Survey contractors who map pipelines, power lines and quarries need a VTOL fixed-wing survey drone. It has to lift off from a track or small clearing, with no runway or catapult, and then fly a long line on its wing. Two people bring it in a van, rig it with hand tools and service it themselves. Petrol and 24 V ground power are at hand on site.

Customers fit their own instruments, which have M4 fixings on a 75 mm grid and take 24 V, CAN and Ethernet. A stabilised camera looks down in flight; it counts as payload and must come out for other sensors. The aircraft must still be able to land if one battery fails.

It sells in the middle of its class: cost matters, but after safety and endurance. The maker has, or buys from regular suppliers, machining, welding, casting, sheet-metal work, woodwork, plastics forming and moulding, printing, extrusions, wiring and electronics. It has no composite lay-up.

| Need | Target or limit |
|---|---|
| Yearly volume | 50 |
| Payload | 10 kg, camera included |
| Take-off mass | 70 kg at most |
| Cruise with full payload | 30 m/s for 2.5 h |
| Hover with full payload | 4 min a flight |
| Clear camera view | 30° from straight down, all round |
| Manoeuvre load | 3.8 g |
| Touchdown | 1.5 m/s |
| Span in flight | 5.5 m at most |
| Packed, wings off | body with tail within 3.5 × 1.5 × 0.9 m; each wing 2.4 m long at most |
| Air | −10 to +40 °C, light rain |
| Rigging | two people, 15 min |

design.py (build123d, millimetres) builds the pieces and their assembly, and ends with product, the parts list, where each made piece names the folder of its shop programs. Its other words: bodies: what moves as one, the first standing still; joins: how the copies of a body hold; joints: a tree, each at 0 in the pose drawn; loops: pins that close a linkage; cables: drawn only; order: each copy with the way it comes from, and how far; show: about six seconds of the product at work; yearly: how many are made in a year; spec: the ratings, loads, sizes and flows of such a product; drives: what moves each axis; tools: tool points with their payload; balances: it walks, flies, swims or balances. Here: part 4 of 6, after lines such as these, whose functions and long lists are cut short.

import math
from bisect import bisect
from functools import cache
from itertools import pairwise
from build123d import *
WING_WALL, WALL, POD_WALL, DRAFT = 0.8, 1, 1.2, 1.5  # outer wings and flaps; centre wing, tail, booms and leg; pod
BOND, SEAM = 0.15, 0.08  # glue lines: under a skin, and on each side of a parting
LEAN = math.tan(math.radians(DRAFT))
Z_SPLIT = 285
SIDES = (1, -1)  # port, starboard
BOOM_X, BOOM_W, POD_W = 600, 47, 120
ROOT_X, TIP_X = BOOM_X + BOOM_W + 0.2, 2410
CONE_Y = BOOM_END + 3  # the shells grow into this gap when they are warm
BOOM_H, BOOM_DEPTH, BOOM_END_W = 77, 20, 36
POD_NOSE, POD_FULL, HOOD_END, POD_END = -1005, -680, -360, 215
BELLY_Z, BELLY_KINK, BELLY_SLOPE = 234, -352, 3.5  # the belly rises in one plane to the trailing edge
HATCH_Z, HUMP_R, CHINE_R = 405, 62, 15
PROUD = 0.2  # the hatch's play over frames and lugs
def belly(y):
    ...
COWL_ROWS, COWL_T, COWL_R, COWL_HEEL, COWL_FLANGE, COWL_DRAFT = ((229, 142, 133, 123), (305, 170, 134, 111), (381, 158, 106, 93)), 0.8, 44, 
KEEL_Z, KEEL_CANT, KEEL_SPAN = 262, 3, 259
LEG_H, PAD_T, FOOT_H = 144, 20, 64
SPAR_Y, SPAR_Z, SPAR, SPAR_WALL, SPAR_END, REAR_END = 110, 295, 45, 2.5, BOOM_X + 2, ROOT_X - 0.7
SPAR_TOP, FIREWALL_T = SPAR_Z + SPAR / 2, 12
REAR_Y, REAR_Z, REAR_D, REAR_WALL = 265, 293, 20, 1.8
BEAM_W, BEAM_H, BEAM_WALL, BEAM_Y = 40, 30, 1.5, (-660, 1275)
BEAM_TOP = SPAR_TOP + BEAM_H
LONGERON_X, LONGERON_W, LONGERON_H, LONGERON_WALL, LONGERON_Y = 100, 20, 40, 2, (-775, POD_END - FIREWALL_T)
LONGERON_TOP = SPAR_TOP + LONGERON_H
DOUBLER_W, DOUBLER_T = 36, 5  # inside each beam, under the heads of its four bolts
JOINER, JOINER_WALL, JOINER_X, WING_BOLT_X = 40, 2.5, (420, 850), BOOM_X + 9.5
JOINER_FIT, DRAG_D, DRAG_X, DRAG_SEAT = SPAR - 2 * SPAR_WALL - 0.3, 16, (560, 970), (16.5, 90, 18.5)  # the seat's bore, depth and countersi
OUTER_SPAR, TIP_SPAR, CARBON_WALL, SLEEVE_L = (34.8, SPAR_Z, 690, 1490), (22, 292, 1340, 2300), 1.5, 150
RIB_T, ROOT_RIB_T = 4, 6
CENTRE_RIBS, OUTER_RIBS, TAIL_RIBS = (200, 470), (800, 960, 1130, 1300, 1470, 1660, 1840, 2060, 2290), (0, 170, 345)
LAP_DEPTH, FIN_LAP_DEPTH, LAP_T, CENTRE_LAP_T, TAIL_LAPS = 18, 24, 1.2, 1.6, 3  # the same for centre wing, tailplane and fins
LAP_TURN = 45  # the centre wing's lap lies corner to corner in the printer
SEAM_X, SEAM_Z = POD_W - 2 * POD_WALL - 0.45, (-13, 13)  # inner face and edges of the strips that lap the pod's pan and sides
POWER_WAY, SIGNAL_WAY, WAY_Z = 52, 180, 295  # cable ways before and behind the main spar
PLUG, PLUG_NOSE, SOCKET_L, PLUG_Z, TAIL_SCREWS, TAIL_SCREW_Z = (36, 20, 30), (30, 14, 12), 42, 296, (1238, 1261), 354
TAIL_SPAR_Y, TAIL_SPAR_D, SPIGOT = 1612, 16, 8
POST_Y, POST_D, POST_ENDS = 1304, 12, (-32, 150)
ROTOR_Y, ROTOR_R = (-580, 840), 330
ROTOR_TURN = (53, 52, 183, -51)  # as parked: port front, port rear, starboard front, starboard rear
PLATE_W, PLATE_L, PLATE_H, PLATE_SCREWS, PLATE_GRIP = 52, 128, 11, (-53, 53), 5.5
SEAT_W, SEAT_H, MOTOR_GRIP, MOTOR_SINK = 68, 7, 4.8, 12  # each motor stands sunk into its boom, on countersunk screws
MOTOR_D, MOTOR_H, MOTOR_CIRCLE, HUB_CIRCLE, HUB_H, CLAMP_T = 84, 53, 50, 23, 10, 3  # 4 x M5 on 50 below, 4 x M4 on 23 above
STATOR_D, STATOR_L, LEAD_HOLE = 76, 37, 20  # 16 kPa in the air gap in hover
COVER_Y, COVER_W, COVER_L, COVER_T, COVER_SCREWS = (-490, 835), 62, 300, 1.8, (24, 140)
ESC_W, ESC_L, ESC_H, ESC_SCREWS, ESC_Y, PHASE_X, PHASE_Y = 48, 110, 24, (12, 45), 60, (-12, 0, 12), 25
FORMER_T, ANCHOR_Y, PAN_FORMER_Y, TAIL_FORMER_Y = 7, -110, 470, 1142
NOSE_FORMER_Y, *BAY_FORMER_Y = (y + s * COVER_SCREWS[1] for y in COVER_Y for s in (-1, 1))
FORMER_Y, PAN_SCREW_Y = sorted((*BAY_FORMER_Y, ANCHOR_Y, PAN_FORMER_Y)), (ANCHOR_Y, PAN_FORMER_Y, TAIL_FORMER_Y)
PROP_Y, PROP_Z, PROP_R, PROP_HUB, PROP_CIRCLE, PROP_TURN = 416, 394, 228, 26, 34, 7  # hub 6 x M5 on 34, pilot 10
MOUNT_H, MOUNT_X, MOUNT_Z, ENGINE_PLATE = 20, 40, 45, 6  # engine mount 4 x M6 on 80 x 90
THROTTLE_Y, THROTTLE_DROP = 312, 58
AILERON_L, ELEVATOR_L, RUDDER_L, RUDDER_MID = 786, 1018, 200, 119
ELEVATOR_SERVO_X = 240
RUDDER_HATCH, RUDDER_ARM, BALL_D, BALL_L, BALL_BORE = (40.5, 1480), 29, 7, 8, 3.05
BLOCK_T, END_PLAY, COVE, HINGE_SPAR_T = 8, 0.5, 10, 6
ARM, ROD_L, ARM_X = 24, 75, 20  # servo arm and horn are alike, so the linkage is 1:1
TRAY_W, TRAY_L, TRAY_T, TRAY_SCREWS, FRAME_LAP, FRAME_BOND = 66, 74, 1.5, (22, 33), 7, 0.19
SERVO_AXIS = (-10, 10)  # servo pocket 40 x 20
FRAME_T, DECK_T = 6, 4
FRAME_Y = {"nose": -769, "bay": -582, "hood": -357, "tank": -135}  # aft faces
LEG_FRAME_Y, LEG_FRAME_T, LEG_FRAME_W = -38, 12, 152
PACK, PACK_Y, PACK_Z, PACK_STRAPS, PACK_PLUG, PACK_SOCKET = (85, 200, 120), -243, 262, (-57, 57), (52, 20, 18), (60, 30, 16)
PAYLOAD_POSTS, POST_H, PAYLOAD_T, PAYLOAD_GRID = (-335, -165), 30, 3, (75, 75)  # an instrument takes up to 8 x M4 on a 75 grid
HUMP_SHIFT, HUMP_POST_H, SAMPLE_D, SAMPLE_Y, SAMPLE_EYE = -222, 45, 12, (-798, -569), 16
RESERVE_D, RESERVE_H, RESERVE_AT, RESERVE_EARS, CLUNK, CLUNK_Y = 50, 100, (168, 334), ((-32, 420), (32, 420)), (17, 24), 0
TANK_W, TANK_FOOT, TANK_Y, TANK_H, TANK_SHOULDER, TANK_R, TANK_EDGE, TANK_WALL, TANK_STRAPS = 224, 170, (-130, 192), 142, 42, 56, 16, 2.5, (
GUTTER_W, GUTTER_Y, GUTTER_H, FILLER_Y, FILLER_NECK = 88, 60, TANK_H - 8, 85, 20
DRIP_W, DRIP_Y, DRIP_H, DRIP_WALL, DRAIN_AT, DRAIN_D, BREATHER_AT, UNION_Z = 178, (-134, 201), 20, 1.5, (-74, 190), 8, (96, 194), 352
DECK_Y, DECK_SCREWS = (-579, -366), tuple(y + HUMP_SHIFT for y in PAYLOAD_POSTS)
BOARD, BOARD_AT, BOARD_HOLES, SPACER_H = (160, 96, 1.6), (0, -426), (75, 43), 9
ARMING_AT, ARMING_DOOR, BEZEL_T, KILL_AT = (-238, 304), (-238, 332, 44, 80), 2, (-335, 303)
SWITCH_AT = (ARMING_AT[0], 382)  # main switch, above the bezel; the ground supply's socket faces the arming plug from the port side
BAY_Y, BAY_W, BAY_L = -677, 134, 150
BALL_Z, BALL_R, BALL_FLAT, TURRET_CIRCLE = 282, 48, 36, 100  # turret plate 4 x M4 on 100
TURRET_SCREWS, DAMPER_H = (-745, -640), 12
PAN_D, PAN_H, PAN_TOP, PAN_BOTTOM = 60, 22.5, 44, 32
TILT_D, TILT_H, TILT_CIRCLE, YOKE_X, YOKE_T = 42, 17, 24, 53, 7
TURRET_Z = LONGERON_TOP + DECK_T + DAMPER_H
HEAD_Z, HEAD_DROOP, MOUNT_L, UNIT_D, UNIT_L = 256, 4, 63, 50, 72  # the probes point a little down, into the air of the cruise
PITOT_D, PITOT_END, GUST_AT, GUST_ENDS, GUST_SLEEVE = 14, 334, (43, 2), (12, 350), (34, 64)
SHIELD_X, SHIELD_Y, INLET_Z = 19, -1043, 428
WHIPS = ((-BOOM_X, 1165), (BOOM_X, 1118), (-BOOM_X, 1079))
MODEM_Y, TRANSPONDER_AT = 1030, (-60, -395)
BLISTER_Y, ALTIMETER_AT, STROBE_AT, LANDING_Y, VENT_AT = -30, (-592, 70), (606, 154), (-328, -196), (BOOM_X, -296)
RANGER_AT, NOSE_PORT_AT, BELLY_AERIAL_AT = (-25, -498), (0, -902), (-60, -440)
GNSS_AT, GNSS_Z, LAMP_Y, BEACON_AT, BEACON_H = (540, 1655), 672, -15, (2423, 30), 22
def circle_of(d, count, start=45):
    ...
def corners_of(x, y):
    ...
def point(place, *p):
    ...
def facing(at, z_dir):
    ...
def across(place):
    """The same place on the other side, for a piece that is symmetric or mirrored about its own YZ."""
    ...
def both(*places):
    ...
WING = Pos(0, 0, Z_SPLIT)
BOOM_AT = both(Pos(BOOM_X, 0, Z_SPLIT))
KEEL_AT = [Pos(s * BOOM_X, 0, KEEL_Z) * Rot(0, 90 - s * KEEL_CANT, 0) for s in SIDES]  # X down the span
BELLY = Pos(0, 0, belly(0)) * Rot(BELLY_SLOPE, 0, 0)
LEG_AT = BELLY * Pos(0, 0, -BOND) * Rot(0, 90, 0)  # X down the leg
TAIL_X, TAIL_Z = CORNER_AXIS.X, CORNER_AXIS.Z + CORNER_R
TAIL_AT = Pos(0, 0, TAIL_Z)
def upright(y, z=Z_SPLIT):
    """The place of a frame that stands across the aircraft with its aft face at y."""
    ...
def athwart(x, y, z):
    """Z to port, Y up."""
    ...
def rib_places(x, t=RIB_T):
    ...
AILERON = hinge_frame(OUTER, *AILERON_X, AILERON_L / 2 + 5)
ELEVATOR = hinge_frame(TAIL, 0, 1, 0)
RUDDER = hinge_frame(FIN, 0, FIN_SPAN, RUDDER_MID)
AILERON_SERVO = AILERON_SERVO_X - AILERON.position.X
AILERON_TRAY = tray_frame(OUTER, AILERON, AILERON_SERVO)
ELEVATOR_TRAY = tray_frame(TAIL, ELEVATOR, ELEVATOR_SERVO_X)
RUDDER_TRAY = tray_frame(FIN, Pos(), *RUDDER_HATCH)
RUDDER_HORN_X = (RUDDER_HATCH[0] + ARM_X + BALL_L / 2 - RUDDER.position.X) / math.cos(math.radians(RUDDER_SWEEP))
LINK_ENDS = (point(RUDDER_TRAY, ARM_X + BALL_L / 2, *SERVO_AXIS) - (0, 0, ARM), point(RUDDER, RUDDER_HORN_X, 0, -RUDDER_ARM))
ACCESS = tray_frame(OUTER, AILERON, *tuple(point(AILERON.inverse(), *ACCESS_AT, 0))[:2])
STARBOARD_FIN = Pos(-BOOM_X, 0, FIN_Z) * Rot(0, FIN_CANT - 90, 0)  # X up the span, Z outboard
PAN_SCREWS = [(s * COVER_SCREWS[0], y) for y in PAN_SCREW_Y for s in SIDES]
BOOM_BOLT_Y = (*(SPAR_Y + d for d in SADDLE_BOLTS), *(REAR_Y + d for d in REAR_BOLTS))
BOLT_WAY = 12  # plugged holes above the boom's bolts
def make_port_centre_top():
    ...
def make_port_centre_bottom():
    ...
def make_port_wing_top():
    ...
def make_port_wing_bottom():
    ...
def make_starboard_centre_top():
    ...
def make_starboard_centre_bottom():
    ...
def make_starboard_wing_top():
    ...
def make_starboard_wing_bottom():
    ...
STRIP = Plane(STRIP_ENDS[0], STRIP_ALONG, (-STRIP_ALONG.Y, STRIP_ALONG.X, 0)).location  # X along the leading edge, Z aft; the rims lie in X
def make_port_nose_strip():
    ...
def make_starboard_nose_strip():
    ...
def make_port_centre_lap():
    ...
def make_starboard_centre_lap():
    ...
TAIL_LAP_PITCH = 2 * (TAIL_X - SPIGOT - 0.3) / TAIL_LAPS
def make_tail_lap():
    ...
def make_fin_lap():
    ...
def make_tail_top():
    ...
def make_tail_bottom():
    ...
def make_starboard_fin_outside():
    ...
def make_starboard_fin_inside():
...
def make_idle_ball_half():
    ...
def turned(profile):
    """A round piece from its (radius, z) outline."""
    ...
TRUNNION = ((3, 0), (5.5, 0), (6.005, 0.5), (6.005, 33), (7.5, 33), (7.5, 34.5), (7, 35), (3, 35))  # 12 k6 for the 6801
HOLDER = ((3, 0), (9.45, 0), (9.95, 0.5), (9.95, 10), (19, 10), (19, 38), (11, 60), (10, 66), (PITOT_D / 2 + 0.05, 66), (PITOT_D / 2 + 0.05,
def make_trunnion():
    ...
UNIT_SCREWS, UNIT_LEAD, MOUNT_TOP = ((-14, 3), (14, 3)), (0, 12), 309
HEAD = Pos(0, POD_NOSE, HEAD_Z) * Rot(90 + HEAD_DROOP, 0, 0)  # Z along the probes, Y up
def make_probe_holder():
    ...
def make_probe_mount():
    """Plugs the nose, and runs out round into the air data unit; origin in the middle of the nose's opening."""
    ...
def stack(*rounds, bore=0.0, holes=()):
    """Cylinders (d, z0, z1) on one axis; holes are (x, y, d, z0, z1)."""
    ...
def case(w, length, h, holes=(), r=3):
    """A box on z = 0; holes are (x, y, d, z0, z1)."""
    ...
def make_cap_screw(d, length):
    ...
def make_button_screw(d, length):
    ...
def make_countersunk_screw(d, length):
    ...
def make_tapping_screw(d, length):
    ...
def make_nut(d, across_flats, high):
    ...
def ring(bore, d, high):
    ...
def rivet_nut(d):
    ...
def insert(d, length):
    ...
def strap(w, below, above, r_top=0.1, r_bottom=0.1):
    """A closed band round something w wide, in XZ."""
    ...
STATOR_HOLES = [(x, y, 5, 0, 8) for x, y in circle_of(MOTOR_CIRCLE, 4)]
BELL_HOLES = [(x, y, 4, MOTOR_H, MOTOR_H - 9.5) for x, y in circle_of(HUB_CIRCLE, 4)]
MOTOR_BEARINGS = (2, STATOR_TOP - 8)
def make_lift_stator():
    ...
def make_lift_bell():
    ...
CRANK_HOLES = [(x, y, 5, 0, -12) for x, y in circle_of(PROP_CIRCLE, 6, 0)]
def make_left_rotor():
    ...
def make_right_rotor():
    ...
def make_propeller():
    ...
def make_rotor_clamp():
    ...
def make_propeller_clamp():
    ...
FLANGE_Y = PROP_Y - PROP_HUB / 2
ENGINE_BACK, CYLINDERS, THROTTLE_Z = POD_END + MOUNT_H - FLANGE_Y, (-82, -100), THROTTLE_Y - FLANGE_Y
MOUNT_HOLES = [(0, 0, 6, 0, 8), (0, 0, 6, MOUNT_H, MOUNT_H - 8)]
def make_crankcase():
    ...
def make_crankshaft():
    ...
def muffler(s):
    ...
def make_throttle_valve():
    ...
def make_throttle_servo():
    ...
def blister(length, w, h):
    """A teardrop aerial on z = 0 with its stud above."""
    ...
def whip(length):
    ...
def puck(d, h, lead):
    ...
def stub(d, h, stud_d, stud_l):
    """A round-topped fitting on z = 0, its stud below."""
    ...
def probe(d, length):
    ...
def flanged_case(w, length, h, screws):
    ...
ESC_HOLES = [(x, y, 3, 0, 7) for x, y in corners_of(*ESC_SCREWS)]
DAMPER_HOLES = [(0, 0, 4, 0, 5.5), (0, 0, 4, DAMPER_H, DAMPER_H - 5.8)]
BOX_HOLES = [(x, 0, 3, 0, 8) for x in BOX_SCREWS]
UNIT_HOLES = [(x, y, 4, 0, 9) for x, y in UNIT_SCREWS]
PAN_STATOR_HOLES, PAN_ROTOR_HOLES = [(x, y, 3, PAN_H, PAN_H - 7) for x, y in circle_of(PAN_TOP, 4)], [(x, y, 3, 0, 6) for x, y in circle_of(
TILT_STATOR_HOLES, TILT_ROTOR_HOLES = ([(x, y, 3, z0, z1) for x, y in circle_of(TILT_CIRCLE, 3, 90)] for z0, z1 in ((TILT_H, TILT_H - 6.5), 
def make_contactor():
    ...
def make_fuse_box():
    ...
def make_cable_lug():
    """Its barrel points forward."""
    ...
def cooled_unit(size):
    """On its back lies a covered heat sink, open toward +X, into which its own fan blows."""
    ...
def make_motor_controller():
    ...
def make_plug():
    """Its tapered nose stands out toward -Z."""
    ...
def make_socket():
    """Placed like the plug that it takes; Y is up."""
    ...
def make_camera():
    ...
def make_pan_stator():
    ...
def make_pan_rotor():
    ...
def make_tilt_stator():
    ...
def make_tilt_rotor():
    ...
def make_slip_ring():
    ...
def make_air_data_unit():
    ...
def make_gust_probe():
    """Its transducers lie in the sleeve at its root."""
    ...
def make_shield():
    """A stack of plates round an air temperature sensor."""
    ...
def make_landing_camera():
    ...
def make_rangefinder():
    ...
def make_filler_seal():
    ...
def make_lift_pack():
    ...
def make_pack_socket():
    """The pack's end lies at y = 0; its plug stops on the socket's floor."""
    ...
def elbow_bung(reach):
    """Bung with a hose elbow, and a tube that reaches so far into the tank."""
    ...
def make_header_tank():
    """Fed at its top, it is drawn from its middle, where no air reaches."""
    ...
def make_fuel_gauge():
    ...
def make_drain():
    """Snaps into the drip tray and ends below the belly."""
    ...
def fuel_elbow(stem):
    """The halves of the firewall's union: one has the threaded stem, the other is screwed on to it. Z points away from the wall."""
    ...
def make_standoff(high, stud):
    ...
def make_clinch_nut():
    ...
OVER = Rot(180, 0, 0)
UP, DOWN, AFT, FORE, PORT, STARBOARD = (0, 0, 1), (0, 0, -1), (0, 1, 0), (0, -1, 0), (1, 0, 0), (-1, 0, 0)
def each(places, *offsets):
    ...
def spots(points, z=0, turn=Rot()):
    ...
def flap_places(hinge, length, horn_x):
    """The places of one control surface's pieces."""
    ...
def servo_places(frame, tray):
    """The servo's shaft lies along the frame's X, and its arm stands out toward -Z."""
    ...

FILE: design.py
def linkage(limb, hinge, tray, length, servo_x):
    """A flap whose servo and pushrod lie square to its hinge."""
    shaft = point(hinge.inverse() * tray, 0, *SERVO_AXIS)
    hinge, reach, face = limb * hinge, Vector(0, -shaft.Y, -shaft.Z), servo_x + ARM_X
    return flap_places(hinge, length, face - HORN_T / 2) | servo_places(hinge, limb * tray) | {
        "rod": [hinge * Plane((face + 0.1, shaft.Y, shaft.Z - ARM), reach.cross(Vector(PORT)), PORT).location],
        "arm pin": [hinge * facing((face, shaft.Y, shaft.Z - ARM), PORT)],
        "horn pin": [hinge * facing((face, 0, -ARM), PORT)],
    }


def rudder_linkage(fin):
    balls = [fin * facing(at, PORT) for at in LINK_ENDS]
    return flap_places(fin * RUDDER, RUDDER_L, RUDDER_HORN_X) | servo_places(fin, fin * RUDDER_TRAY) | {
        "rod": [fin * Plane(LINK_ENDS[0], (LINK_ENDS[1] - LINK_ENDS[0]).cross(Vector(PORT)), PORT).location],
        "ball": balls, "arm pin": [balls[0] * Pos(0, 0, BALL_L / 2)], "horn pin": [balls[1] * Pos(0, 0, BALL_L / 2)],
    }


def mirrored(link):
    other = {key: list(map(across, places)) for key, places in link.items()}
    return other | {"spar": [other["spar"][0] * Pos(0, 0, HINGE_SPAR_T) * Rot(0, 180, 0)]}


PORT_AILERON = linkage(WING, AILERON, AILERON_TRAY, AILERON_L, AILERON_SERVO)
STARBOARD_RUDDER = rudder_linkage(STARBOARD_FIN)
LINKS = {"port aileron": PORT_AILERON, "starboard aileron": mirrored(PORT_AILERON), "elevator": linkage(TAIL_AT, ELEVATOR, ELEVATOR_TRAY, ELEVATOR_L, ELEVATOR_SERVO_X),
         "port rudder": mirrored(STARBOARD_RUDDER), "starboard rudder": STARBOARD_RUDDER}


def linked(key, *which):
    return [place for k, link in enumerate(LINKS.values()) if not which or k in which for place in link[key]]


PORT_FIN = across(STARBOARD_FIN)
HATCHES = linked("tray") + both(WING * ACCESS)
FRAMES = [f"{name.capitalize()} frame" for name in (*LINKS, "port access", "starboard access")]
FIN_SPARS = both(STARBOARD_FIN * facing(FIN_SPAR_ROOT, FIN_SPAR_TIP - FIN_SPAR_ROOT))[::-1]
BOOM_FLOOR = Z_SPLIT - BOOM_DEPTH
STATIONS = [Pos(s * BOOM_X, y, 0) * Rot(0, 0, 90 - 90 * s) for s in SIDES for y in ROTOR_Y]  # X outboard
PLATES = each(STATIONS, Pos(0, 0, BEAM_TOP))
MOTORS = each(PLATES, MOTOR_SEAT)
HUBS = [at * Pos(0, 0, MOTOR_H) * Rot(0, 0, turn) for at, turn in zip(MOTORS, ROTOR_TURN)]
COVERS = [Pos(s * BOOM_X, y, BOOM_FLOOR) * Rot(0, 0, turn) for s in SIDES for y, turn in zip(COVER_Y, (0, 180))]
CONTROLLERS = each(COVERS, Pos(0, ESC_Y, 0))
JUNCTION, JUNCTION_Y, MODEM, TRANSPONDER, PAYLOAD_SOCKET, PAYLOAD_SOCKET_AT = (36, 34, 28), 219, (36, 56, 14), (40, 50, 16), (30, 14, 14), (38, -337)
ROOT_PLUGS = both(athwart(ROOT_X + 0.3, SIGNAL_WAY, PLUG_Z))
TAIL_PLUGS = both(Plane((BOOM_X, CONE_Y, PLUG_Z), STARBOARD, AFT).location)
LEG_FRAME = BELLY * Pos(0, LEG_FRAME_Y, 0) * Rot(90, 0, 0)
SOLE = BELLY * Pos(0, 0, -BOND - LEG_H) * Rot(0, 0, 90)
LUGS_AT = both(Pos(PLUS_X, TERMINAL_Y[0], TERMINAL_Z), Pos(MINUS_X, TERMINAL_Y[2], TERMINAL_Z))
TERMINALS = LUGS_AT + both(*(Pos(PLUS_X, y, TERMINAL_Z) for y in TERMINAL_Y[1:]))
ENGINE = Pos(0, FLANGE_Y, PROP_Z) * Rot(-90, 0, 0)
CRANK = ENGINE * Rot(0, 0, 90 + PROP_TURN)
THROTTLE = ENGINE * Pos(0, THROTTLE_DROP, THROTTLE_Z)
MOUNTS = [facing((x, POD_END, PROP_Z + z), AFT) for x, z in corners_of(MOUNT_X, MOUNT_Z)]
IGNITION = Pos(IGNITION_AT[0], POD_END, IGNITION_AT[1]) * Rot(-90, 0, 0)
TANK_Z, DECK_Z, PAYLOAD_Z = SPAR_TOP + DECK_T + DRIP_WALL, LONGERON_TOP + DECK_T, LONGERON_TOP + POST_H + PAYLOAD_T
GUTTER_Z = TANK_Z + GUTTER_H
END_SCREWS_AT = [facing((x, POD_END, z), AFT) for x, z in END_SCREW_AT]
BOARD_Z = DECK_Z + SPACER_H
DECK_NUTS, TURRET_NUTS, POSTS, STOP_NUTS = ([Pos(s * LONGERON_X, y, LONGERON_TOP) for y in stations for s in SIDES] for stations in (DECK_SCREWS, TURRET_SCREWS, PAYLOAD_POSTS, [STOP_Y]))
HUMP_POSTS, SUNK = each(DECK_NUTS, Pos(0, 0, DECK_T + 0.8)), Pos(0, 0, -RIVET_SUNK)
AUTOPILOT_AT, RADIO_AT = (-63, -530), (0, -530)
CLUNK_AT = facing((0, CLUNK_Y, TANK_Z + TANK_WALL + CLUNK[0] / 2), AFT)
BALL = Pos(0, BAY_Y, BALL_Z)
TURRET, PAN_MOTOR = Pos(0, BAY_Y, TURRET_Z), Pos(0, BAY_Y, TURRET_Z - PAN_H)
DAMPERS = each([TURRET], *spots(circle_of(TURRET_CIRCLE, 4), -DAMPER_H))
TILT_MOTOR, IDLE_SIDE = BALL * athwart(BALL_FLAT, 0, 0), BALL * facing((-YOKE_X - YOKE_T, 0, 0), PORT)
UNIT = HEAD * Pos(0, 0, MOUNT_L)
PITOT_ROOT = MOUNT_L + UNIT_L - HOLDER[3][1] + HOLDER[9][1]
WHIP_L = (85, 62, 35)
FAIRING = Pos(-BOOM_X, LANDING_Y[0], BOOM_FLOOR)
LUGS = each(HOOD_SCREW_AT, Pos(0, 0, -POD_WALL - 0.1)) + each(HATCH_SCREW_AT, Pos(0, 0, -POD_WALL - PROUD - 0.12))

AT = {
    "Main spar": [athwart(0, SPAR_Y, SPAR_Z)],
    "Rear spar": [athwart(-REAR_END, REAR_Y, REAR_Z)],
    "Pod saddle": both(Pos(LONGERON_X, SPAR_Y, SPAR_TOP)),
    "Longeron": both(Pos(LONGERON_X, 0, 0) * upright(0, SPAR_TOP + LONGERON_H / 2)),
    "Longeron block": both(Pos(LONGERON_X, SPAR_Y, LONGERON_TOP - LONGERON_WALL - BOND)),
    "Rivet nut": each(DECK_NUTS + TURRET_NUTS + POSTS + STOP_NUTS, SUNK),
    "Longeron bolt": both(*(Pos(LONGERON_X, y, LONGERON_TOP) for y in BOOM_BOLT_Y[:2])),
    "Inner centre rib": rib_places(CENTRE_RIBS[0] - RIB_T),
    "Outer centre rib": rib_places(CENTRE_RIBS[1] - RIB_T),
    "Port centre lap": [WING * Rot(0, 0, -LAP_TURN)],
    "Starboard centre lap": [WING * Rot(0, 0, LAP_TURN)],
    **{f"{side} {skin}": [WING] for side in ("Port", "Starboard") for skin in ("centre top", "centre bottom", "wing top", "wing bottom", "tip cap")},
    **{name: [WING] for name in ("Pod pan", "Hood")},
    "Cowl pan": [BELLY],
    "Lip screw": each([BELLY * LIP], *spots(LIP_SCREWS, COWL_T)),
    **{f"{name.capitalize()} frame": [upright(y)] for name, y in FRAME_Y.items()},
    "Firewall": [upright(POD_END)],
    "Frame washer": END_SCREWS_AT,
    "Frame screw": each(END_SCREWS_AT, Pos(0, 0, 1)),
    "Bushing": [facing((x, POD_END, z), AFT) for x, z in BUSHINGS],
    "Fuel union": [upright(POD_END - FIREWALL_T, UNION_Z)],
    "Union elbow": [Pos(0, POD_END, UNION_Z) * Rot(-90, 0, 0)],
    "Heat shield": [SHIELD_AT],
    "Shield screw": [SHIELD_AT * Pos(x, z - PROP_Z, SHIELD_T) for x, z in SHIELD_SCREWS],
    "Clinch nut": each([COWL_AT], *spots(COWL_SCREWS, -COWL_T, OVER)),
    "Leg frame": [LEG_FRAME],
    "Tank floor": [Pos(0, 0, SPAR_TOP)],
    "Pack floor": [Pos(0, 0, PACK_Z - DECK_T)],
    "Port pod side": [pod_side_at(0, Z_SPLIT) * Pos(0, 0, -POD_WALL)],
    "Starboard pod side": [Plane((-POD_W, 0, Z_SPLIT), AFT, (1, 0, -LEAN)).location],
    "Seam strip": rib_places(SEAM_X, POD_WALL),
    "Hatch": [Pos(0, 0, HATCH_Z)],
    "Hood lug": LUGS[:4],
    "Hatch lug": LUGS[4:],
    "Lug insert": LUGS,
    "Hood screw": HOOD_SCREW_AT,
    "Hatch screw": HATCH_SCREW_AT,
    "Air inlet": [upright(INLET_Y + INLET_L, INLET_Z)],
    "Arming bezel": [pod_side_at(*ARMING_DOOR[:2], -1)],
    "Arming plug": [pod_side_at(*ARMING_AT, -1) * Pos(0, 0, BEZEL_T)],
    "Kill button": [pod_side_at(*KILL_AT, -1)],
    "Main switch": [pod_side_at(*SWITCH_AT, -1)],
    "Ground socket": [pod_side_at(*ARMING_AT)],
    "Arming nut": [pod_side_at(*ARMING_AT, s) * OVER * Pos(0, 0, POD_WALL) for s in SIDES[::-1]],
    "Kill nut": [pod_side_at(*at, -1) * OVER * Pos(0, 0, POD_WALL) for at in (KILL_AT, SWITCH_AT)],
    "Rangefinder": [Pos(*RANGER_AT, BELLY_Z + POD_WALL)],
    "Flow sensor": [Pos(*NOSE_PORT_AT, BELLY_Z + POD_WALL + 0.3)],
    "Belly aerial": [Pos(*BELLY_AERIAL_AT, BELLY_Z)],
    "Transponder": [Pos(*TRANSPONDER_AT, BELLY_Z + POD_WALL)],
    # leg
    "Port leg shell": [LEG_AT],
    "Starboard leg shell": [LEG_AT],
    "Sole plate": [SOLE],
    "Leg web": [BELLY * athwart(s * WEB_X - FRAME_T / 2, TONGUE_Y, FRAME_T - LEG_H - BOND) for s in SIDES],
    "Shock pad": [SOLE * Pos(0, 0, -k * PAD_T) for k in (1, 2)],
    "Foot": [FOOT_AT],
    "Tee nut": [SOLE * Pos(y, 0, FRAME_T) for y in FOOT_SCREWS],
    "Foot screw": [SOLE * Pos(y, 0, -2 * PAD_T - FOOT_FLANGE) * OVER for y in FOOT_SCREWS],
    "Tread": [TREAD_AT],
    "Ground pad": each(KEEL_AT, facing((KEEL_SPAN, POST_Y, 0), STARBOARD)),
    # lift power
    "Lift pack": both(Pos(PACK[0] / 2, PACK_Y, PACK_Z)),
    "Pack strap": [Pos(0, PACK_Y + d, PACK_Z) for d in PACK_STRAPS],
    "Pack socket": both(Pos(PACK[0] / 2, PACK_Y + PACK[1] / 2, PACK_Z)),
    "Pack stop": [Pos(0, STOP_Y, 0)],
    "Stop screw": each(STOP_NUTS, Pos(0, 0, DECK_T)),
    "Charge fuse": both(Pos(LONGERON_X, FUSE_Y, SPAR_TOP) * OVER),
    "Power tray": [Pos()],
    "Tray insert": POWER_SCREW_AT,
    "Contactor": CONTACTORS,
    "Contactor screw": each(POWER_SCREW_AT[:4], Pos(0, 0, FOOT_T)),
    "Fuse box": [Pos(FUSE_BOX_AT)],
    "Fuse box screw": each(POWER_SCREW_AT[4:], Pos(0, 0, FOOT_T)),
    "Cable lug": LUGS_AT,
    "Power link": both(Pos(PLUS_X, 0, TERMINAL_Z)),
    "Terminal washer": each(TERMINALS, Pos(0, 0, LINK_T)),
    "Terminal screw": each(TERMINALS, Pos(0, 0, LINK_T + 1.6)),
    # payload
    "Standoff": POSTS,
    "Hump washer": each(DECK_NUTS, Pos(0, 0, DECK_T)),
    "Hump standoff": HUMP_POSTS,
    "Payload tray": [Pos(0, 0, PAYLOAD_Z - PAYLOAD_T), Pos(0, HUMP_SHIFT, HUMP_POSTS[0].position.Z + HUMP_POST_H)],
    "Payload screw": each(POSTS, Pos(0, 0, POST_H + PAYLOAD_T)) + each(HUMP_POSTS, Pos(0, 0, HUMP_POST_H + PAYLOAD_T)),
    "Sample tube": [upright(SAMPLE_Y[1], INLET_Z)],
    "Tube grommet": [upright(FRAME_Y[name] - FRAME_T, INLET_Z) for name in ("nose", "bay")],
    "Payload socket": [Pos(*PAYLOAD_SOCKET_AT, PAYLOAD_Z)],
    # engine and fuel
    "Engine mount": MOUNTS,
    "Firewall washer": each(MOUNTS, OVER * Pos(0, 0, FIREWALL_T)),
    "Firewall screw": each(MOUNTS, OVER * Pos(0, 0, FIREWALL_T + 1.6)),
    "Engine screw": each(MOUNTS, Pos(0, 0, MOUNT_H + ENGINE_PLATE)),
    **{name: [ENGINE] for name in ("Crankcase", "Port muffler", "Starboard muffler")},
    "Crankshaft": [CRANK],
    "Throttle valve": [THROTTLE],
    "Throttle servo": [THROTTLE * Pos(0, 0, 20)],
    "Ignition box": [IGNITION],
    "Ignition screw": [IGNITION * Pos(x, 0, 3) for x in IGNITION_SCREWS],
    "Propeller": [CRANK],
    "Propeller clamp": [CRANK * Pos(0, 0, PROP_HUB)],
    "Propeller screw": each([CRANK], *spots(CRANK_HOLES, PROP_HUB + DECK_T)),
    "Engine cowl": [COWL_AT],
    "Cowl screw": each([COWL_AT], *spots(COWL_SCREWS, COWL_T)),
    "Drip tray": [Pos(0, 0, TANK_Z - DRIP_WALL)],
    "Drain": [Pos(*DRAIN_AT, TANK_Z)],
    "Hose grommet": [Pos(*BREATHER_AT, belly(BREATHER_AT[1])) * Rot(BELLY_SLOPE, 0, 0) * OVER],
    "Tank": [Pos(0, 0, TANK_Z)],
    "Tank strap": [Pos(0, y, TANK_Z) for y in TANK_STRAPS],
    **{name: [Pos(0, FILLER_Y, GUTTER_Z)] for name in ("Filler seal", "Filler cap")},
    **{f"Fuel {name}": [Pos(x, BUNG_Y, GUTTER_Z)] for name, x in BUNG_X.items()},
    "Clunk": [CLUNK_AT],
    "Header tank": [Pos()],
    "Header screw": [facing((x, POD_END - FIREWALL_T - 3, z), FORE) for x, z in RESERVE_EARS],
    # avionics
    "Avionics deck": [Pos(0, 0, LONGERON_TOP)],
    "Deck screw": each(TURRET_NUTS, Pos(0, 0, DECK_T)),
    "Power unit": [Pos(0, POWER_UNIT_Y, LONGERON_TOP) * OVER],
    "Charger": [Pos(0, CHARGER_Y, LONGERON_TOP) * OVER],
    "Outlet duct": [Pos()],
    "Backup switch": [Pos(0, BACKUP_SWITCH_Y, LONGERON_TOP) * OVER],
    "Box screw": [Pos(x, y, DECK_Z) for y in (POWER_UNIT_Y, CHARGER_Y, BACKUP_SWITCH_Y) for x in BOX_SCREWS],
    "Backup pack": [Pos(0, BACKUP_Y, LONGERON_TOP) * OVER],
    "Backup strap": [Pos(0, BACKUP_Y, LONGERON_TOP)],
    "Board rail": [Pos(BOARD_AT[0], BOARD_AT[1] + s * BOARD_HOLES[1], DECK_Z) * Rot(0, 0, 90 - 90 * s) for s in SIDES],
    "Avionics board": [Pos(*BOARD_AT, BOARD_Z)],
    "Board screw": each([Pos(*BOARD_AT, BOARD_Z)], *spots(corners_of(*BOARD_HOLES), BOARD[2])),
    "Autopilot pad": [Pos(*AUTOPILOT_AT, DECK_Z)],
    "Autopilot": [Pos(*AUTOPILOT_AT, DECK_Z + 5)],
    "Radio": [Pos(*RADIO_AT, DECK_Z)],
    "Aerial shelf": [Pos(0, 0, SHELF_Z)],
    "Satellite puck": [Pos(*PUCK_AT, SHELF_Z + DECK_T)],
    # turret
    "Turret deck": [Pos(0, BAY_Y, LONGERON_TOP)],
    "Damper": DAMPERS,
    "Damper screw": each(DAMPERS, Pos(0, 0, -DECK_T) * OVER),
    "Turret plate": [TURRET],
    "Turret screw": each([TURRET], *spots(circle_of(TURRET_CIRCLE, 4), TURRET_PLATE_T)),
    "Pan stator": [PAN_MOTOR],
    "Pan rotor": [PAN_MOTOR],
    "Pan stator screw": each([TURRET], *spots(PAN_STATOR_HOLES, TURRET_PLATE_T)),
    "Pan rotor screw": each([PAN_MOTOR], *spots(PAN_ROTOR_HOLES, -BRIDGE_T, OVER)),
    "Slip ring": [TURRET * Pos(0, 0, TURRET_PLATE_T)],
    "Slip ring core": [TURRET * Pos(0, 0, TURRET_PLATE_T)],
    **{name: [BALL] for name in ("Yoke", "Driven ball half", "Idle ball half", "Camera")},
    "Tilt stator": [TILT_MOTOR],
    "Tilt rotor": [TILT_MOTOR],
    "Tilt stator screw": each([TILT_MOTOR], *spots(TILT_STATOR_HOLES, TILT_H + YOKE_T)),
    "Tilt rotor screw": each([TILT_MOTOR], *spots(TILT_ROTOR_HOLES, -3, OVER)),
    "Ball screw": [BALL * facing((-4, y, z), STARBOARD) for y, z in BALL_SCREWS],
    "Tilt bearing outer": [IDLE_SIDE],
    "Tilt bearing inner": [IDLE_SIDE],
    "Trunnion": [IDLE_SIDE * Pos(0, 0, TRUNNION[3][1]) * OVER],
    # probe head
    "Probe mount": [Pos(0, POD_NOSE, Z_SPLIT)],
    "Air data unit": [UNIT],
    "Air data screw": each([UNIT], *spots(UNIT_HOLES, -4, OVER)),
    "Probe holder": [UNIT * Pos(0, 0, UNIT_L - HOLDER[3][1])],
    "Pitot probe": [HEAD * Pos(0, 0, PITOT_ROOT)],
    "Gust probe": [HEAD * Pos(*GUST_AT, GUST_ENDS[0])],
    "Air sensor": both(Pos(SHIELD_X, SHIELD_Y, MOUNT_TOP)),
    # booms
    "Boom saddle": [Pos(s * BOOM_X, SPAR_Y, SPAR_TOP) * Rot(0, 0, 90 - 90 * s) for s in SIDES],
    "Saddle shim": both(Pos(WING_BOLT_X, SPAR_Y, SPAR_TOP - SPAR)),
    "Rear saddle": both(Pos(BOOM_X, REAR_Y, SPAR_TOP)),
    "Boom beam": both(Pos(BOOM_X, 0, 0) * upright(0, SPAR_TOP + BEAM_H / 2)),
    "Beam doubler": both(Pos(BOOM_X, 0, SPAR_TOP + BEAM_WALL)),
    "Boom bolt": both(*(Pos(BOOM_X, y, SPAR_TOP + BEAM_WALL + DOUBLER_T) for y in BOOM_BOLT_Y)),
    "Bolt plug": both(*(Pos(BOOM_X, y, Z_SPLIT + BOOM_H) for y in BOOM_BOLT_Y)),
    "Beam nut": both(*(Pos(BOOM_X, y, BEAM_TOP) * SUNK for y in BEAM_NUT_Y)),
    **{name: both(*(Pos(BOOM_X, 0, 0) * upright(y) for y in stations)) for name, stations in (("Nose former", [NOSE_FORMER_Y]), ("Former", FORMER_Y), ("Tail former", [TAIL_FORMER_Y]))},
    "Grommet": each(STATIONS, Pos(0, 0, BEAM_TOP), Pos(0, 0, SPAR_TOP) * OVER),
    "Junction": both(Pos(BOOM_X, JUNCTION_Y, SPAR_TOP) * OVER),
    "Link modem": both(Pos(BOOM_X, MODEM_Y, SPAR_TOP) * OVER),
    "Root socket": ROOT_PLUGS,
    "Tail socket": TAIL_PLUGS,
    **{f"{side} boom {shell}": [at] for side, at in zip(("Port", "Starboard"), BOOM_AT) for shell in ("top", "pan")},
    "Pan screw": each(BOOM_AT, *spots(PAN_SCREWS, -BOOM_DEPTH, OVER)),
    "Motor plate": PLATES,
    "Plate screw": each(PLATES, *(Pos(0, y, PLATE_GRIP) for y in PLATE_SCREWS)),
    "Motor screw": each(MOTORS, *spots(STATOR_HOLES, -MOTOR_GRIP, OVER)),
    "Lift stator": MOTORS,
    "Lift bearing": each(MOTORS, *(Pos(0, 0, z) for z in MOTOR_BEARINGS)),
    "Lift bell": each(HUBS, Pos(0, 0, -MOTOR_H)),
    "Left rotor": HUBS[1:3],
    "Right rotor": [HUBS[0], HUBS[3]],
    "Rotor clamp": each(HUBS, Pos(0, 0, HUB_H)),
    "Rotor screw": each(HUBS, *spots(BELL_HOLES, HUB_H + CLAMP_T)),
    "Controller cover": COVERS,
    "Motor controller": CONTROLLERS,
    "Controller screw": each(CONTROLLERS, *spots(ESC_HOLES, -COVER_T, OVER)),
    "Cover screw": each(COVERS, *spots(corners_of(*COVER_SCREWS), -COVER_T, OVER)),
    **{f"{name} whip": [Pos(*at, BOOM_FLOOR)] for name, at in zip(("Long", "Middle", "Short"), WHIPS)},
    "Whip nut": [Pos(*at, BOOM_FLOOR + WALL) for at in WHIPS],
    "Blister aerial": both(Pos(BOOM_X, BLISTER_Y, BOOM_FLOOR)),
    "Radar altimeter": [Pos(*ALTIMETER_AT, BOOM_FLOOR)],
    "Strobe": [Pos(*STROBE_AT, BOOM_FLOOR)],
    "Boom vent": [Pos(*VENT_AT, BOOM_FLOOR) * OVER],
    "Camera fairing": [FAIRING],
    "Landing camera": [FAIRING * facing((0, 2.6, -19), FORE)],
    # outer wings
    "Joiner": both(athwart(0, SPAR_Y, SPAR_Z)),
    "Joiner nose": both(athwart(JOINER_X[0], SPAR_Y, SPAR_Z)),
    "Joiner nut": both(Pos(WING_BOLT_X, SPAR_Y, SPAR_Z - JOINER_FIT / 2) * OVER * SUNK),
    "Wing bolt": both(Pos(WING_BOLT_X, SPAR_Y, SPAR_TOP - SPAR - SADDLES["boom"][1]) * OVER),
    "Outer spar": both(athwart(0, SPAR_Y, OUTER_SPAR[1])),
    "Spar sleeve": both(athwart(OUTER_SPAR[3], SPAR_Y, OUTER_SPAR[1])),
    "Tip spar": both(athwart(0, SPAR_Y, TIP_SPAR[1])),
    "Drag tube": both(athwart(DRAG_X[0], REAR_Y, REAR_Z)),
    "Root rib": rib_places(ROOT_X + 0.3, ROOT_RIB_T),
    **{f"Wing rib {letter}": rib_places(x) for letter, x in zip("ABCDEFGHI", OUTER_RIBS)},
    "Port nose strip": [WING * STRIP],
    "Starboard nose strip": [across(WING * STRIP)],
    "Root plug": ROOT_PLUGS,
    "Tip lens": both(WING * LENS_SEAT * Pos(0, 0, BOND)),
    "Tip lamp": both(WING * LENS_SEAT * Pos(0, LAMP_Y, 0)),
    "Beacon": [Pos(*BEACON_AT, Z_SPLIT + BEACON_H)],
    "Access cover": HATCHES[5:],
    # tail
    "Tail spar": [athwart(-TAIL_SPAR_END, TAIL_SPAR_Y, TAIL_Z)],
    "Tail rib": [athwart(x - RIB_T / 2, 0, TAIL_Z) for x in sorted({s * x for s in SIDES for x in TAIL_RIBS})],
    "Tail top": [TAIL_AT],
    "Tail bottom": [TAIL_AT],
    "Tail lap": [TAIL_AT * Pos((k - (TAIL_LAPS - 1) / 2) * TAIL_LAP_PITCH, 0, 0) for k in range(TAIL_LAPS)],
    "Fin lap": [PORT_FIN * Rot(0, 180, 0), STARBOARD_FIN],
    **{f"{side} {name}": [at] for side, at in (("Port", PORT_FIN), ("Starboard", STARBOARD_FIN)) for name in ("fin outside", "fin inside", "tail corner")},
    "Fin spar": FIN_SPARS,
    "Port tail cone": BOOM_AT[:1],
    "Starboard tail cone": BOOM_AT[1:],
    "Tail plug": TAIL_PLUGS,
    "Tail screw": both(*(Pos(BOOM_X, y, TAIL_SCREW_Z) for y in TAIL_SCREWS)),
    "Keel": KEEL_AT,
    "Keel post": each(KEEL_AT, facing((POST_ENDS[0], POST_Y, 0), PORT)),
    "Satellite aerial": [Pos(-GNSS_AT[0], GNSS_AT[1], GNSS_Z)],
    # control surfaces
    **{f"{name} {key}": linked(key, *which) for name, which in (("Aileron", (0, 1)), ("Elevator", (2,)), ("Rudder", (3, 4))) for key in ("skin", "tube", "spar")},
    "Servo tray": linked("tray", 0),
    "Mirrored servo tray": linked("tray", 1),
    "Elevator servo tray": linked("tray", 2),
    **{f"{side} rudder {name}": linked(key, k) for side, k in (("Port", 3), ("Starboard", 4)) for name, key in (("servo tray", "tray"), ("horn", "horn"))},
    **{name: [at] for name, at in zip(FRAMES, HATCHES)},
    "Tray screw": each(HATCHES, *spots(corners_of(*TRAY_SCREWS), -TRAY_T, OVER)),
    **{name: linked(key) for name, key in (("Flap rib", "rib"), ("Horn rib", "horn"), ("Hinge pin", "pin"), ("Hinge block", "block"), ("Servo", "servo"), ("Servo screw", "servo screw"), ("Servo arm", "arm"))},
    **{name: linked(key, 0, 1, 2) for name, key in (("Horn", "horn"), ("Pushrod", "rod"), ("Arm pin", "arm pin"), ("Horn pin", "horn pin"))},
    **{name: linked(key, 3, 4) for name, key in (("Ball link", "rod"), ("Link ball", "ball"), ("Arm screw", "arm pin"), ("Horn screw", "horn pin"))},
}


def placed(name, piece):
    return [at * piece for at in AT[name]]


if __name__ == "__main__":
    assembly = Compound(children=[
        *placed("Main spar", square_tube(*SQUARES["main spar"])),  # Main spar
        *placed("Rear spar", make_rear_spar()),  # Rear spar
        *placed("Pod saddle", make_pod_saddle()),  # Pod saddle
        *placed("Longeron", make_longeron()),  # Longeron
        *placed("Longeron block", make_longeron_block()),  # Longeron block
        *placed("Rivet nut", rivet_nut(4)),  # Rivet nut
        *placed("Longeron bolt", make_cap_screw(6, 55)),  # Longeron bolt
        *placed("Inner centre rib", make_inner_centre_rib()),  # Inner centre rib

        *placed("Outer centre rib", make_outer_centre_rib()),  # Outer centre rib
        *placed("Port centre lap", make_port_centre_lap()),  # Port centre lap
        *placed("Starboard centre lap", make_starboard_centre_lap()),  # Starboard centre lap
        *placed("Port centre top", make_port_centre_top()),  # Port centre top
        *placed("Port centre bottom", make_port_centre_bottom()),  # Port centre bottom
        *placed("Port wing top", make_port_wing_top()),  # Port wing top
        *placed("Port wing bottom", make_port_wing_bottom()),  # Port wing bottom
        *placed("Port tip cap", make_port_tip_cap()),  # Port tip cap
        *placed("Starboard centre top", make_starboard_centre_top()),  # Starboard centre top
        *placed("Starboard centre bottom", make_starboard_centre_bottom()),  # Starboard centre bottom
        *placed("Starboard wing top", make_starboard_wing_top()),  # Starboard wing top
        *placed("Starboard wing bottom", make_starboard_wing_bottom()),  # Starboard wing bottom
        *placed("Starboard tip cap", make_starboard_tip_cap()),  # Starboard tip cap
        *placed("Pod pan", make_pod_pan()),  # Pod pan
        *placed("Hood", make_hood()),  # Hood
        *placed("Cowl pan", make_cowl_pan()),  # Cowl pan
        *placed("Lip screw", make_tapping_screw(3.5, 9.5)),  # Lip screw
        *placed("Nose frame", make_nose_frame()),  # Nose frame
        *placed("Bay frame", make_bay_frame()),  # Bay frame
        *placed("Hood frame", make_hood_frame()),  # Hood frame
        *placed("Tank frame", make_tank_frame()),  # Tank frame
        *placed("Firewall", make_firewall()),  # Firewall
        *placed("Frame washer", ring(5.3, 10, 1)),  # Frame washer
        *placed("Frame screw", make_cap_screw(5, 25)),  # Frame screw
        *placed("Bushing", stack((BUSHING_D + 1.5, -FIREWALL_T - 1.5, -FIREWALL_T), (BUSHING_D, -FIREWALL_T, 0), (BUSHING_D + 4, 0, 2), bore=10)),  # Bushing
        *placed("Fuel union", fuel_elbow(True)),  # Fuel union
        *placed("Union elbow", fuel_elbow(False)),  # Union elbow
        *placed("Heat shield", make_heat_shield()),  # Heat shield
        *placed("Shield screw", make_tapping_screw(3.5, 9.5)),  # Shield screw
        *placed("Clinch nut", make_clinch_nut()),  # Clinch nut
        *placed("Leg frame", make_leg_frame()),  # Leg frame
        *placed("Tank floor", make_tank_floor()),  # Tank floor
        *placed("Pack floor", make_pack_floor()),  # Pack floor
        *placed("Port pod side", make_port_pod_side()),  # Port pod side
        *placed("Starboard pod side", make_starboard_pod_side()),  # Starboard pod side
        *placed("Seam strip", make_seam_strip()),  # Seam strip
        *placed("Hatch", make_hatch()),  # Hatch
        *placed("Hood lug", make_hood_lug()),  # Hood lug
        *placed("Hatch lug", make_hatch_lug()),  # Hatch lug
        *placed("Lug insert", insert(4, 6)),  # Lug insert
        *placed("Hood screw", make_button_screw(4, 8)),  # Hood screw
        *placed("Hatch screw", make_button_screw(4, 8)),  # Hatch screw
        *placed("Air inlet", make_air_inlet()),  # Air inlet
        *placed("Arming bezel", make_arming_bezel()),  # Arming bezel
        *placed("Arming plug", stub(22, 9, 16, 14)),  # Arming plug
        *placed("Kill button", stub(17, 5, 12, 12)),  # Kill button
        *placed("Main switch", stub(15, 3, 12, 12)),  # Main switch
        *placed("Ground socket", stub(20, 4, 16, 12)),  # Ground socket
        *placed("Arming nut", make_nut(16, 24, 8)),  # Arming nut
        *placed("Kill nut", make_nut(12, 18, 6)),  # Kill nut
        *placed("Rangefinder", make_rangefinder()),  # Rangefinder
        *placed("Flow sensor", stack((11.9, -POD_WALL - 0.3, 0), (20, 0, 10))),  # Flow sensor
        *placed("Belly aerial", blister(56, 16, 6)),  # Belly aerial
        *placed("Transponder", case(*TRANSPONDER)),  # Transponder
        *placed("Port leg shell", make_port_leg_shell()),  # Port leg shell
        *placed("Starboard leg shell", make_starboard_leg_shell()),  # Starboard leg shell
        *placed("Sole plate", make_sole_plate()),  # Sole plate
        *placed("Leg web", make_leg_web()),  # Leg web
        *placed("Shock pad", make_shock_pad()),  # Shock pad
        *placed("Foot", make_foot()),  # Foot
        *placed("Tee nut", stack((6.5, -5.5, 0), (15, 0, 1.2), bore=5)),  # Tee nut
        *placed("Foot screw", make_cap_screw(5, 55)),  # Foot screw
        *placed("Tread", make_tread()),  # Tread
        *placed("Ground pad", turned(((0, -3), (5, -3), (6, 0), (0, 0)))),  # Ground pad
        *placed("Lift pack", make_lift_pack()),  # Lift pack
        *placed("Pack strap", strap(2 * PACK[0], DECK_T, PACK[2])),  # Pack strap
        *placed("Pack socket", make_pack_socket()),  # Pack socket
        *placed("Pack stop", make_pack_stop()),  # Pack stop
        *placed("Stop screw", make_button_screw(4, 12)),  # Stop screw
        *placed("Charge fuse", case(*FUSE)),  # Charge fuse
        *placed("Power tray", make_power_tray()),  # Power tray
        *placed("Tray insert", insert(4, 6)),  # Tray insert
        *placed("Contactor", make_contactor()),  # Contactor
        *placed("Contactor screw", make_button_screw(4, 8)),  # Contactor screw
        *placed("Fuse box", make_fuse_box()),  # Fuse box
        *placed("Fuse box screw", make_button_screw(4, 8)),  # Fuse box screw
        *placed("Cable lug", make_cable_lug()),  # Cable lug
        *placed("Power link", make_power_link()),  # Power link
        *placed("Terminal washer", ring(6.4, 12, 1.6)),  # Terminal washer
        *placed("Terminal screw", make_cap_screw(6, 12)),  # Terminal screw
        *placed("Standoff", make_standoff(POST_H, 8)),  # Standoff
        *placed("Hump washer", ring(4.3, 9, 0.8)),  # Hump washer
        *placed("Hump standoff", make_standoff(HUMP_POST_H, 12)),  # Hump standoff
        *placed("Payload tray", make_payload_tray()),  # Payload tray
        *placed("Payload screw", make_button_screw(4, 10)),  # Payload screw
        *placed("Payload socket", case(*PAYLOAD_SOCKET)),  # Payload socket
        *placed("Sample tube", make_sample_tube()),  # Sample tube
        *placed("Tube grommet", stack((SAMPLE_EYE + 1.5, -FRAME_T - 1.5, -FRAME_T), (SAMPLE_EYE, -FRAME_T, 0), (SAMPLE_EYE + 4, 0, 1.5), bore=SAMPLE_D - 0.3)),  # Tube grommet
        *placed("Engine mount", stack((20, 0, MOUNT_H), holes=MOUNT_HOLES)),  # Engine mount
        *placed("Firewall washer", ring(6.4, 12, 1.6)),  # Firewall washer
        *placed("Firewall screw", make_button_screw(6, 20)),  # Firewall screw
        *placed("Engine screw", make_cap_screw(6, 12)),  # Engine screw
        *placed("Crankcase", make_crankcase()),  # Crankcase
        *placed("Port muffler", muffler(1)),  # Port muffler
        *placed("Starboard muffler", muffler(-1)),  # Starboard muffler
        *placed("Crankshaft", make_crankshaft()),  # Crankshaft
        *placed("Throttle valve", make_throttle_valve()),  # Throttle valve
        *placed("Throttle servo", make_throttle_servo()),  # Throttle servo
        *placed("Ignition box", flanged_case(58, 36, 24, IGNITION_SCREWS)),  # Ignition box
        *placed("Ignition screw", make_tapping_screw(3.5, 13)),  # Ignition screw
        *placed("Propeller", make_propeller()),  # Propeller
        *placed("Propeller clamp", make_propeller_clamp()),  # Propeller clamp
        *placed("Propeller screw", make_cap_screw(5, 40)),  # Propeller screw
        *placed("Engine cowl", make_engine_cowl()),  # Engine cowl
        *placed("Cowl screw", make_button_screw(4, 8)),  # Cowl screw
        *placed("Drip tray", make_drip_tray()),  # Drip tray
        *placed("Drain", make_drain()),  # Drain
        *placed("Hose grommet", stack((9.5, -POD_WALL - 1.5, -POD_WALL), (8, -POD_WALL, 0), (11, 0, 1.5), bore=5)),  # Hose grommet
        *placed("Tank", make_tank()),  # Tank
        *placed("Tank strap", strap(TANK_W, DECK_T + DRIP_WALL, TANK_H, TANK_R)),  # Tank strap
        *placed("Filler seal", make_filler_seal()),  # Filler seal
        *placed("Filler cap", stack((FILLER_D - 6, -8, 2), (30, 2, 8), (FILLER_NECK, 8, 20))),  # Filler cap
        *placed("Fuel pickup", elbow_bung(20)),  # Fuel pickup
        *placed("Fuel breather", elbow_bung(9)),  # Fuel breather
        *placed("Fuel gauge", make_fuel_gauge()),  # Fuel gauge
        *placed("Clunk", stack((CLUNK[0], 0, CLUNK[1]), (5, CLUNK[1], CLUNK[1] + 8))),  # Clunk
        *placed("Header tank", make_header_tank()),  # Header tank
        *placed("Header screw", make_tapping_screw(3.5, 13)),  # Header screw
        *placed("Avionics deck", make_avionics_deck()),  # Avionics deck
        *placed("Deck screw", make_button_screw(4, 12)),  # Deck screw
        *placed("Power unit", cooled_unit(POWER_UNIT)),  # Power unit
        *placed("Charger", cooled_unit(CHARGER)),  # Charger
        *placed("Outlet duct", make_outlet_duct()),  # Outlet duct
        *placed("Backup switch", case(*BACKUP_SWITCH, BOX_HOLES)),  # Backup switch
        *placed("Box screw", make_button_screw(3, 10)),  # Box screw
        *placed("Backup pack", case(*BACKUP)),  # Backup pack
        *placed("Backup strap", strap(BACKUP[0], BACKUP[2], DECK_T)),  # Backup strap
        *placed("Board rail", make_board_rail()),  # Board rail
        *placed("Avionics board", make_avionics_board()),  # Avionics board
        *placed("Board screw", make_tapping_screw(2.9, 9.5)),  # Board screw
        *placed("Autopilot pad", make_autopilot_pad()),  # Autopilot pad
        *placed("Autopilot", case(44, 94, 31)),  # Autopilot
        *placed("Radio", case(54, 80, 22)),  # Radio
        *placed("Aerial shelf", make_aerial_shelf()),  # Aerial shelf
        *placed("Satellite puck", stack((48, 0, 12), (40, 12, 16))),  # Satellite puck
        *placed("Turret deck", make_turret_deck()),  # Turret deck
        *placed("Damper", stack((15, 0, DAMPER_H), holes=DAMPER_HOLES)),  # Damper
        *placed("Damper screw", make_button_screw(4, 8)),  # Damper screw
        *placed("Turret plate", make_turret_plate()),  # Turret plate
        *placed("Turret screw", make_button_screw(4, 8)),  # Turret screw
        *placed("Pan stator", make_pan_stator()),  # Pan stator
        *placed("Pan rotor", make_pan_rotor()),  # Pan rotor
        *placed("Pan stator screw", make_button_screw(3, 8)),  # Pan stator screw
        *placed("Pan rotor screw", make_button_screw(3, 10)),  # Pan rotor screw
        *placed("Slip ring", make_slip_ring()),  # Slip ring
        *placed("Slip ring core", stack((7, -28, -10.2))),  # Slip ring core
        *placed("Yoke", make_yoke()),  # Yoke
        *placed("Driven ball half", make_driven_ball_half()),  # Driven ball half
        *placed("Idle ball half", make_idle_ball_half()),  # Idle ball half
        *placed("Camera", make_camera()),  # Camera
        *placed("Tilt stator", make_tilt_stator()),  # Tilt stator
        *placed("Tilt rotor", make_tilt_rotor()),  # Tilt rotor
        *placed("Tilt stator screw", make_button_screw(3, 12)),  # Tilt stator screw
        *placed("Tilt rotor screw", make_button_screw(3, 8)),  # Tilt rotor screw
        *placed("Ball screw", make_tapping_screw(2.9, 13)),  # Ball screw
        *placed("Tilt bearing outer", ring(14.95, 21, 5)),  # Tilt bearing outer
        *placed("Tilt bearing inner", ring(12, 14.9, 5)),  # Tilt bearing inner
        *placed("Trunnion", make_trunnion()),  # Trunnion
        *placed("Probe mount", make_probe_mount()),  # Probe mount
        *placed("Air data unit", make_air_data_unit()),  # Air data unit
        *placed("Air data screw", make_cap_screw(4, 12)),  # Air data screw
        *placed("Probe holder", make_probe_holder()),  # Probe holder
        *placed("Pitot probe", probe(PITOT_D, PITOT_END - PITOT_ROOT)),  # Pitot probe
        *placed("Gust probe", make_gust_probe()),  # Gust probe
        *placed("Air sensor", make_shield()),  # Air sensor
        *placed("Boom saddle", make_boom_saddle()),  # Boom saddle
        *placed("Saddle shim", make_saddle_shim()),  # Saddle shim
        *placed("Rear saddle", make_rear_saddle()),  # Rear saddle
        *placed("Boom beam", make_boom_beam()),  # Boom beam
        *placed("Beam doubler", make_beam_doubler()),  # Beam doubler
        *placed("Boom bolt", make_cap_screw(6, 20)),  # Boom bolt
        *placed("Bolt plug", stack((BOLT_WAY + 0.8, -WALL - 2, -WALL), (BOLT_WAY, -WALL, 0), (BOLT_WAY + 3, 0, 1))),  # Bolt plug
        *placed("Beam nut", rivet_nut(5)),  # Beam nut
        *placed("Nose former", make_nose_former()),  # Nose former
        *placed("Former", make_former()),  # Former
        *placed("Tail former", make_tail_former()),  # Tail former
        *placed("Grommet", stack((LEAD_HOLE + 1.5, -BEAM_WALL - 1.5, -BEAM_WALL), (LEAD_HOLE, -BEAM_WALL, 0), (LEAD_HOLE + 4, 0, 1.5), bore=16.4)),  # Grommet
        *placed("Junction", case(*JUNCTION)),  # Junction
        *placed("Link modem", case(*MODEM)),  # Link modem
        *placed("Root socket", make_socket()),  # Root socket
        *placed("Tail socket", make_socket()),  # Tail socket
        *placed("Port boom top", make_port_boom_top()),  # Port boom top
        *placed("Starboard boom top", make_starboard_boom_top()),  # Starboard boom top
        *placed("Pan screw", make_tapping_screw(2.9, 9.5)),  # Pan screw
        *placed("Port boom pan", make_port_boom_pan()),  # Port boom pan
        *placed("Starboard boom pan", make_starboard_boom_pan()),  # Starboard boom pan
        *placed("Motor plate", make_motor_plate()),  # Motor plate
        *placed("Plate screw", make_cap_screw(5, 16)),  # Plate screw
        *placed("Motor screw", make_countersunk_screw(5, 12)),  # Motor screw
        *placed("Lift stator", make_lift_stator()),  # Lift stator
        *placed("Lift bearing", ring(10, 26, 8)),  # Lift bearing
        *placed("Lift bell", make_lift_bell()),  # Lift bell
        *placed("Left rotor", make_left_rotor()),  # Left rotor
        *placed("Right rotor", make_right_rotor()),  # Right rotor
        *placed("Rotor clamp", make_rotor_clamp()),  # Rotor clamp
        *placed("Rotor screw", make_cap_screw(4, 20)),  # Rotor screw
        *placed("Controller cover", make_controller_cover()),  # Controller cover
        *placed("Motor controller", make_motor_controller()),  # Motor controller
        *placed("Controller screw", make_button_screw(3, 8)),  # Controller screw
        *placed("Cover screw", make_tapping_screw(2.9, 13)),  # Cover screw
        *placed("Long whip", whip(WHIP_L[0])),  # Long whip
        *placed("Middle whip", whip(WHIP_L[1])),  # Middle whip
        *placed("Short whip", whip(WHIP_L[2])),  # Short whip
        *placed("Whip nut", make_nut(6, 10, 3)),  # Whip nut
        *placed("Blister aerial", blister(120, 30, 20)),  # Blister aerial
        *placed("Radar altimeter", puck(52, 16, -14)),  # Radar altimeter
        *placed("Strobe", puck(46, 12, 12)),  # Strobe
        *placed("Boom vent", stub(26, 6, 11.8, 6)),  # Boom vent
        *placed("Camera fairing", make_camera_fairing()),  # Camera fairing
        *placed("Landing camera", make_landing_camera()),  # Landing camera
        *placed("Joiner", make_joiner()),  # Joiner
        *placed("Joiner nose", make_joiner_nose()),  # Joiner nose
        *placed("Joiner nut", rivet_nut(6)),  # Joiner nut
        *placed("Wing bolt", make_button_screw(6, 20)),  # Wing bolt
        *placed("Outer spar", square_tube(*SQUARES["outer spar"])),  # Outer spar
        *placed("Spar sleeve", make_spar_sleeve()),  # Spar sleeve
        *placed("Tip spar", square_tube(*SQUARES["tip spar"])),  # Tip spar
        *placed("Drag tube", round_tube(*ROUNDS["drag tube"])),  # Drag tube
        *placed("Root rib", make_root_rib()),  # Root rib
        *placed("Wing rib A", make_wing_rib(OUTER_RIBS[0])),  # Wing rib A
        *placed("Wing rib B", make_wing_rib(OUTER_RIBS[1])),  # Wing rib B
        *placed("Wing rib C", make_wing_rib(OUTER_RIBS[2])),  # Wing rib C
        *placed("Wing rib D", make_wing_rib(OUTER_RIBS[3])),  # Wing rib D
        *placed("Wing rib E", make_wing_rib(OUTER_RIBS[4])),  # Wing rib E
        *placed("Wing rib F", make_wing_rib(OUTER_RIBS[5])),  # Wing rib F
        *placed("Wing rib G", make_wing_rib(OUTER_RIBS[6])),  # Wing rib G
        *placed("Wing rib H", make_wing_rib(OUTER_RIBS[7])),  # Wing rib H
        *placed("Wing rib I", make_wing_rib(OUTER_RIBS[8])),  # Wing rib I
        *placed("Port nose strip", make_port_nose_strip()),  # Port nose strip
        *placed("Starboard nose strip", make_starboard_nose_strip()),  # Starboard nose strip
        *placed("Root plug", make_plug()),  # Root plug
        *placed("Tip lamp", stub(24, 18, 6, 6)),  # Tip lamp
        *placed("Tip lens", make_tip_lens()),  # Tip lens
        *placed("Beacon", stub(24, 24, 6, 8)),  # Beacon
        *placed("Access cover", make_access_cover()),  # Access cover
        *placed("Tail spar", round_tube(*ROUNDS["tail spar"])),  # Tail spar
        *placed("Tail rib", make_tail_rib()),  # Tail rib
        *placed("Tail top", make_tail_top()),  # Tail top
        *placed("Tail bottom", make_tail_bottom()),  # Tail bottom
        *placed("Tail lap", make_tail_lap()),  # Tail lap
        *placed("Fin lap", make_fin_lap()),  # Fin lap
        *placed("Port fin outside", make_port_fin_outside()),  # Port fin outside
        *placed("Port fin inside", make_port_fin_inside()),  # Port fin inside
        *placed("Port tail corner", make_port_tail_corner()),  # Port tail corner
        *placed("Starboard fin outside", make_starboard_fin_outside()),  # Starboard fin outside
        *placed("Starboard fin inside", make_starboard_fin_inside()),  # Starboard fin inside
        *placed("Starboard tail corner", make_starboard_tail_corner()),  # Starboard tail corner
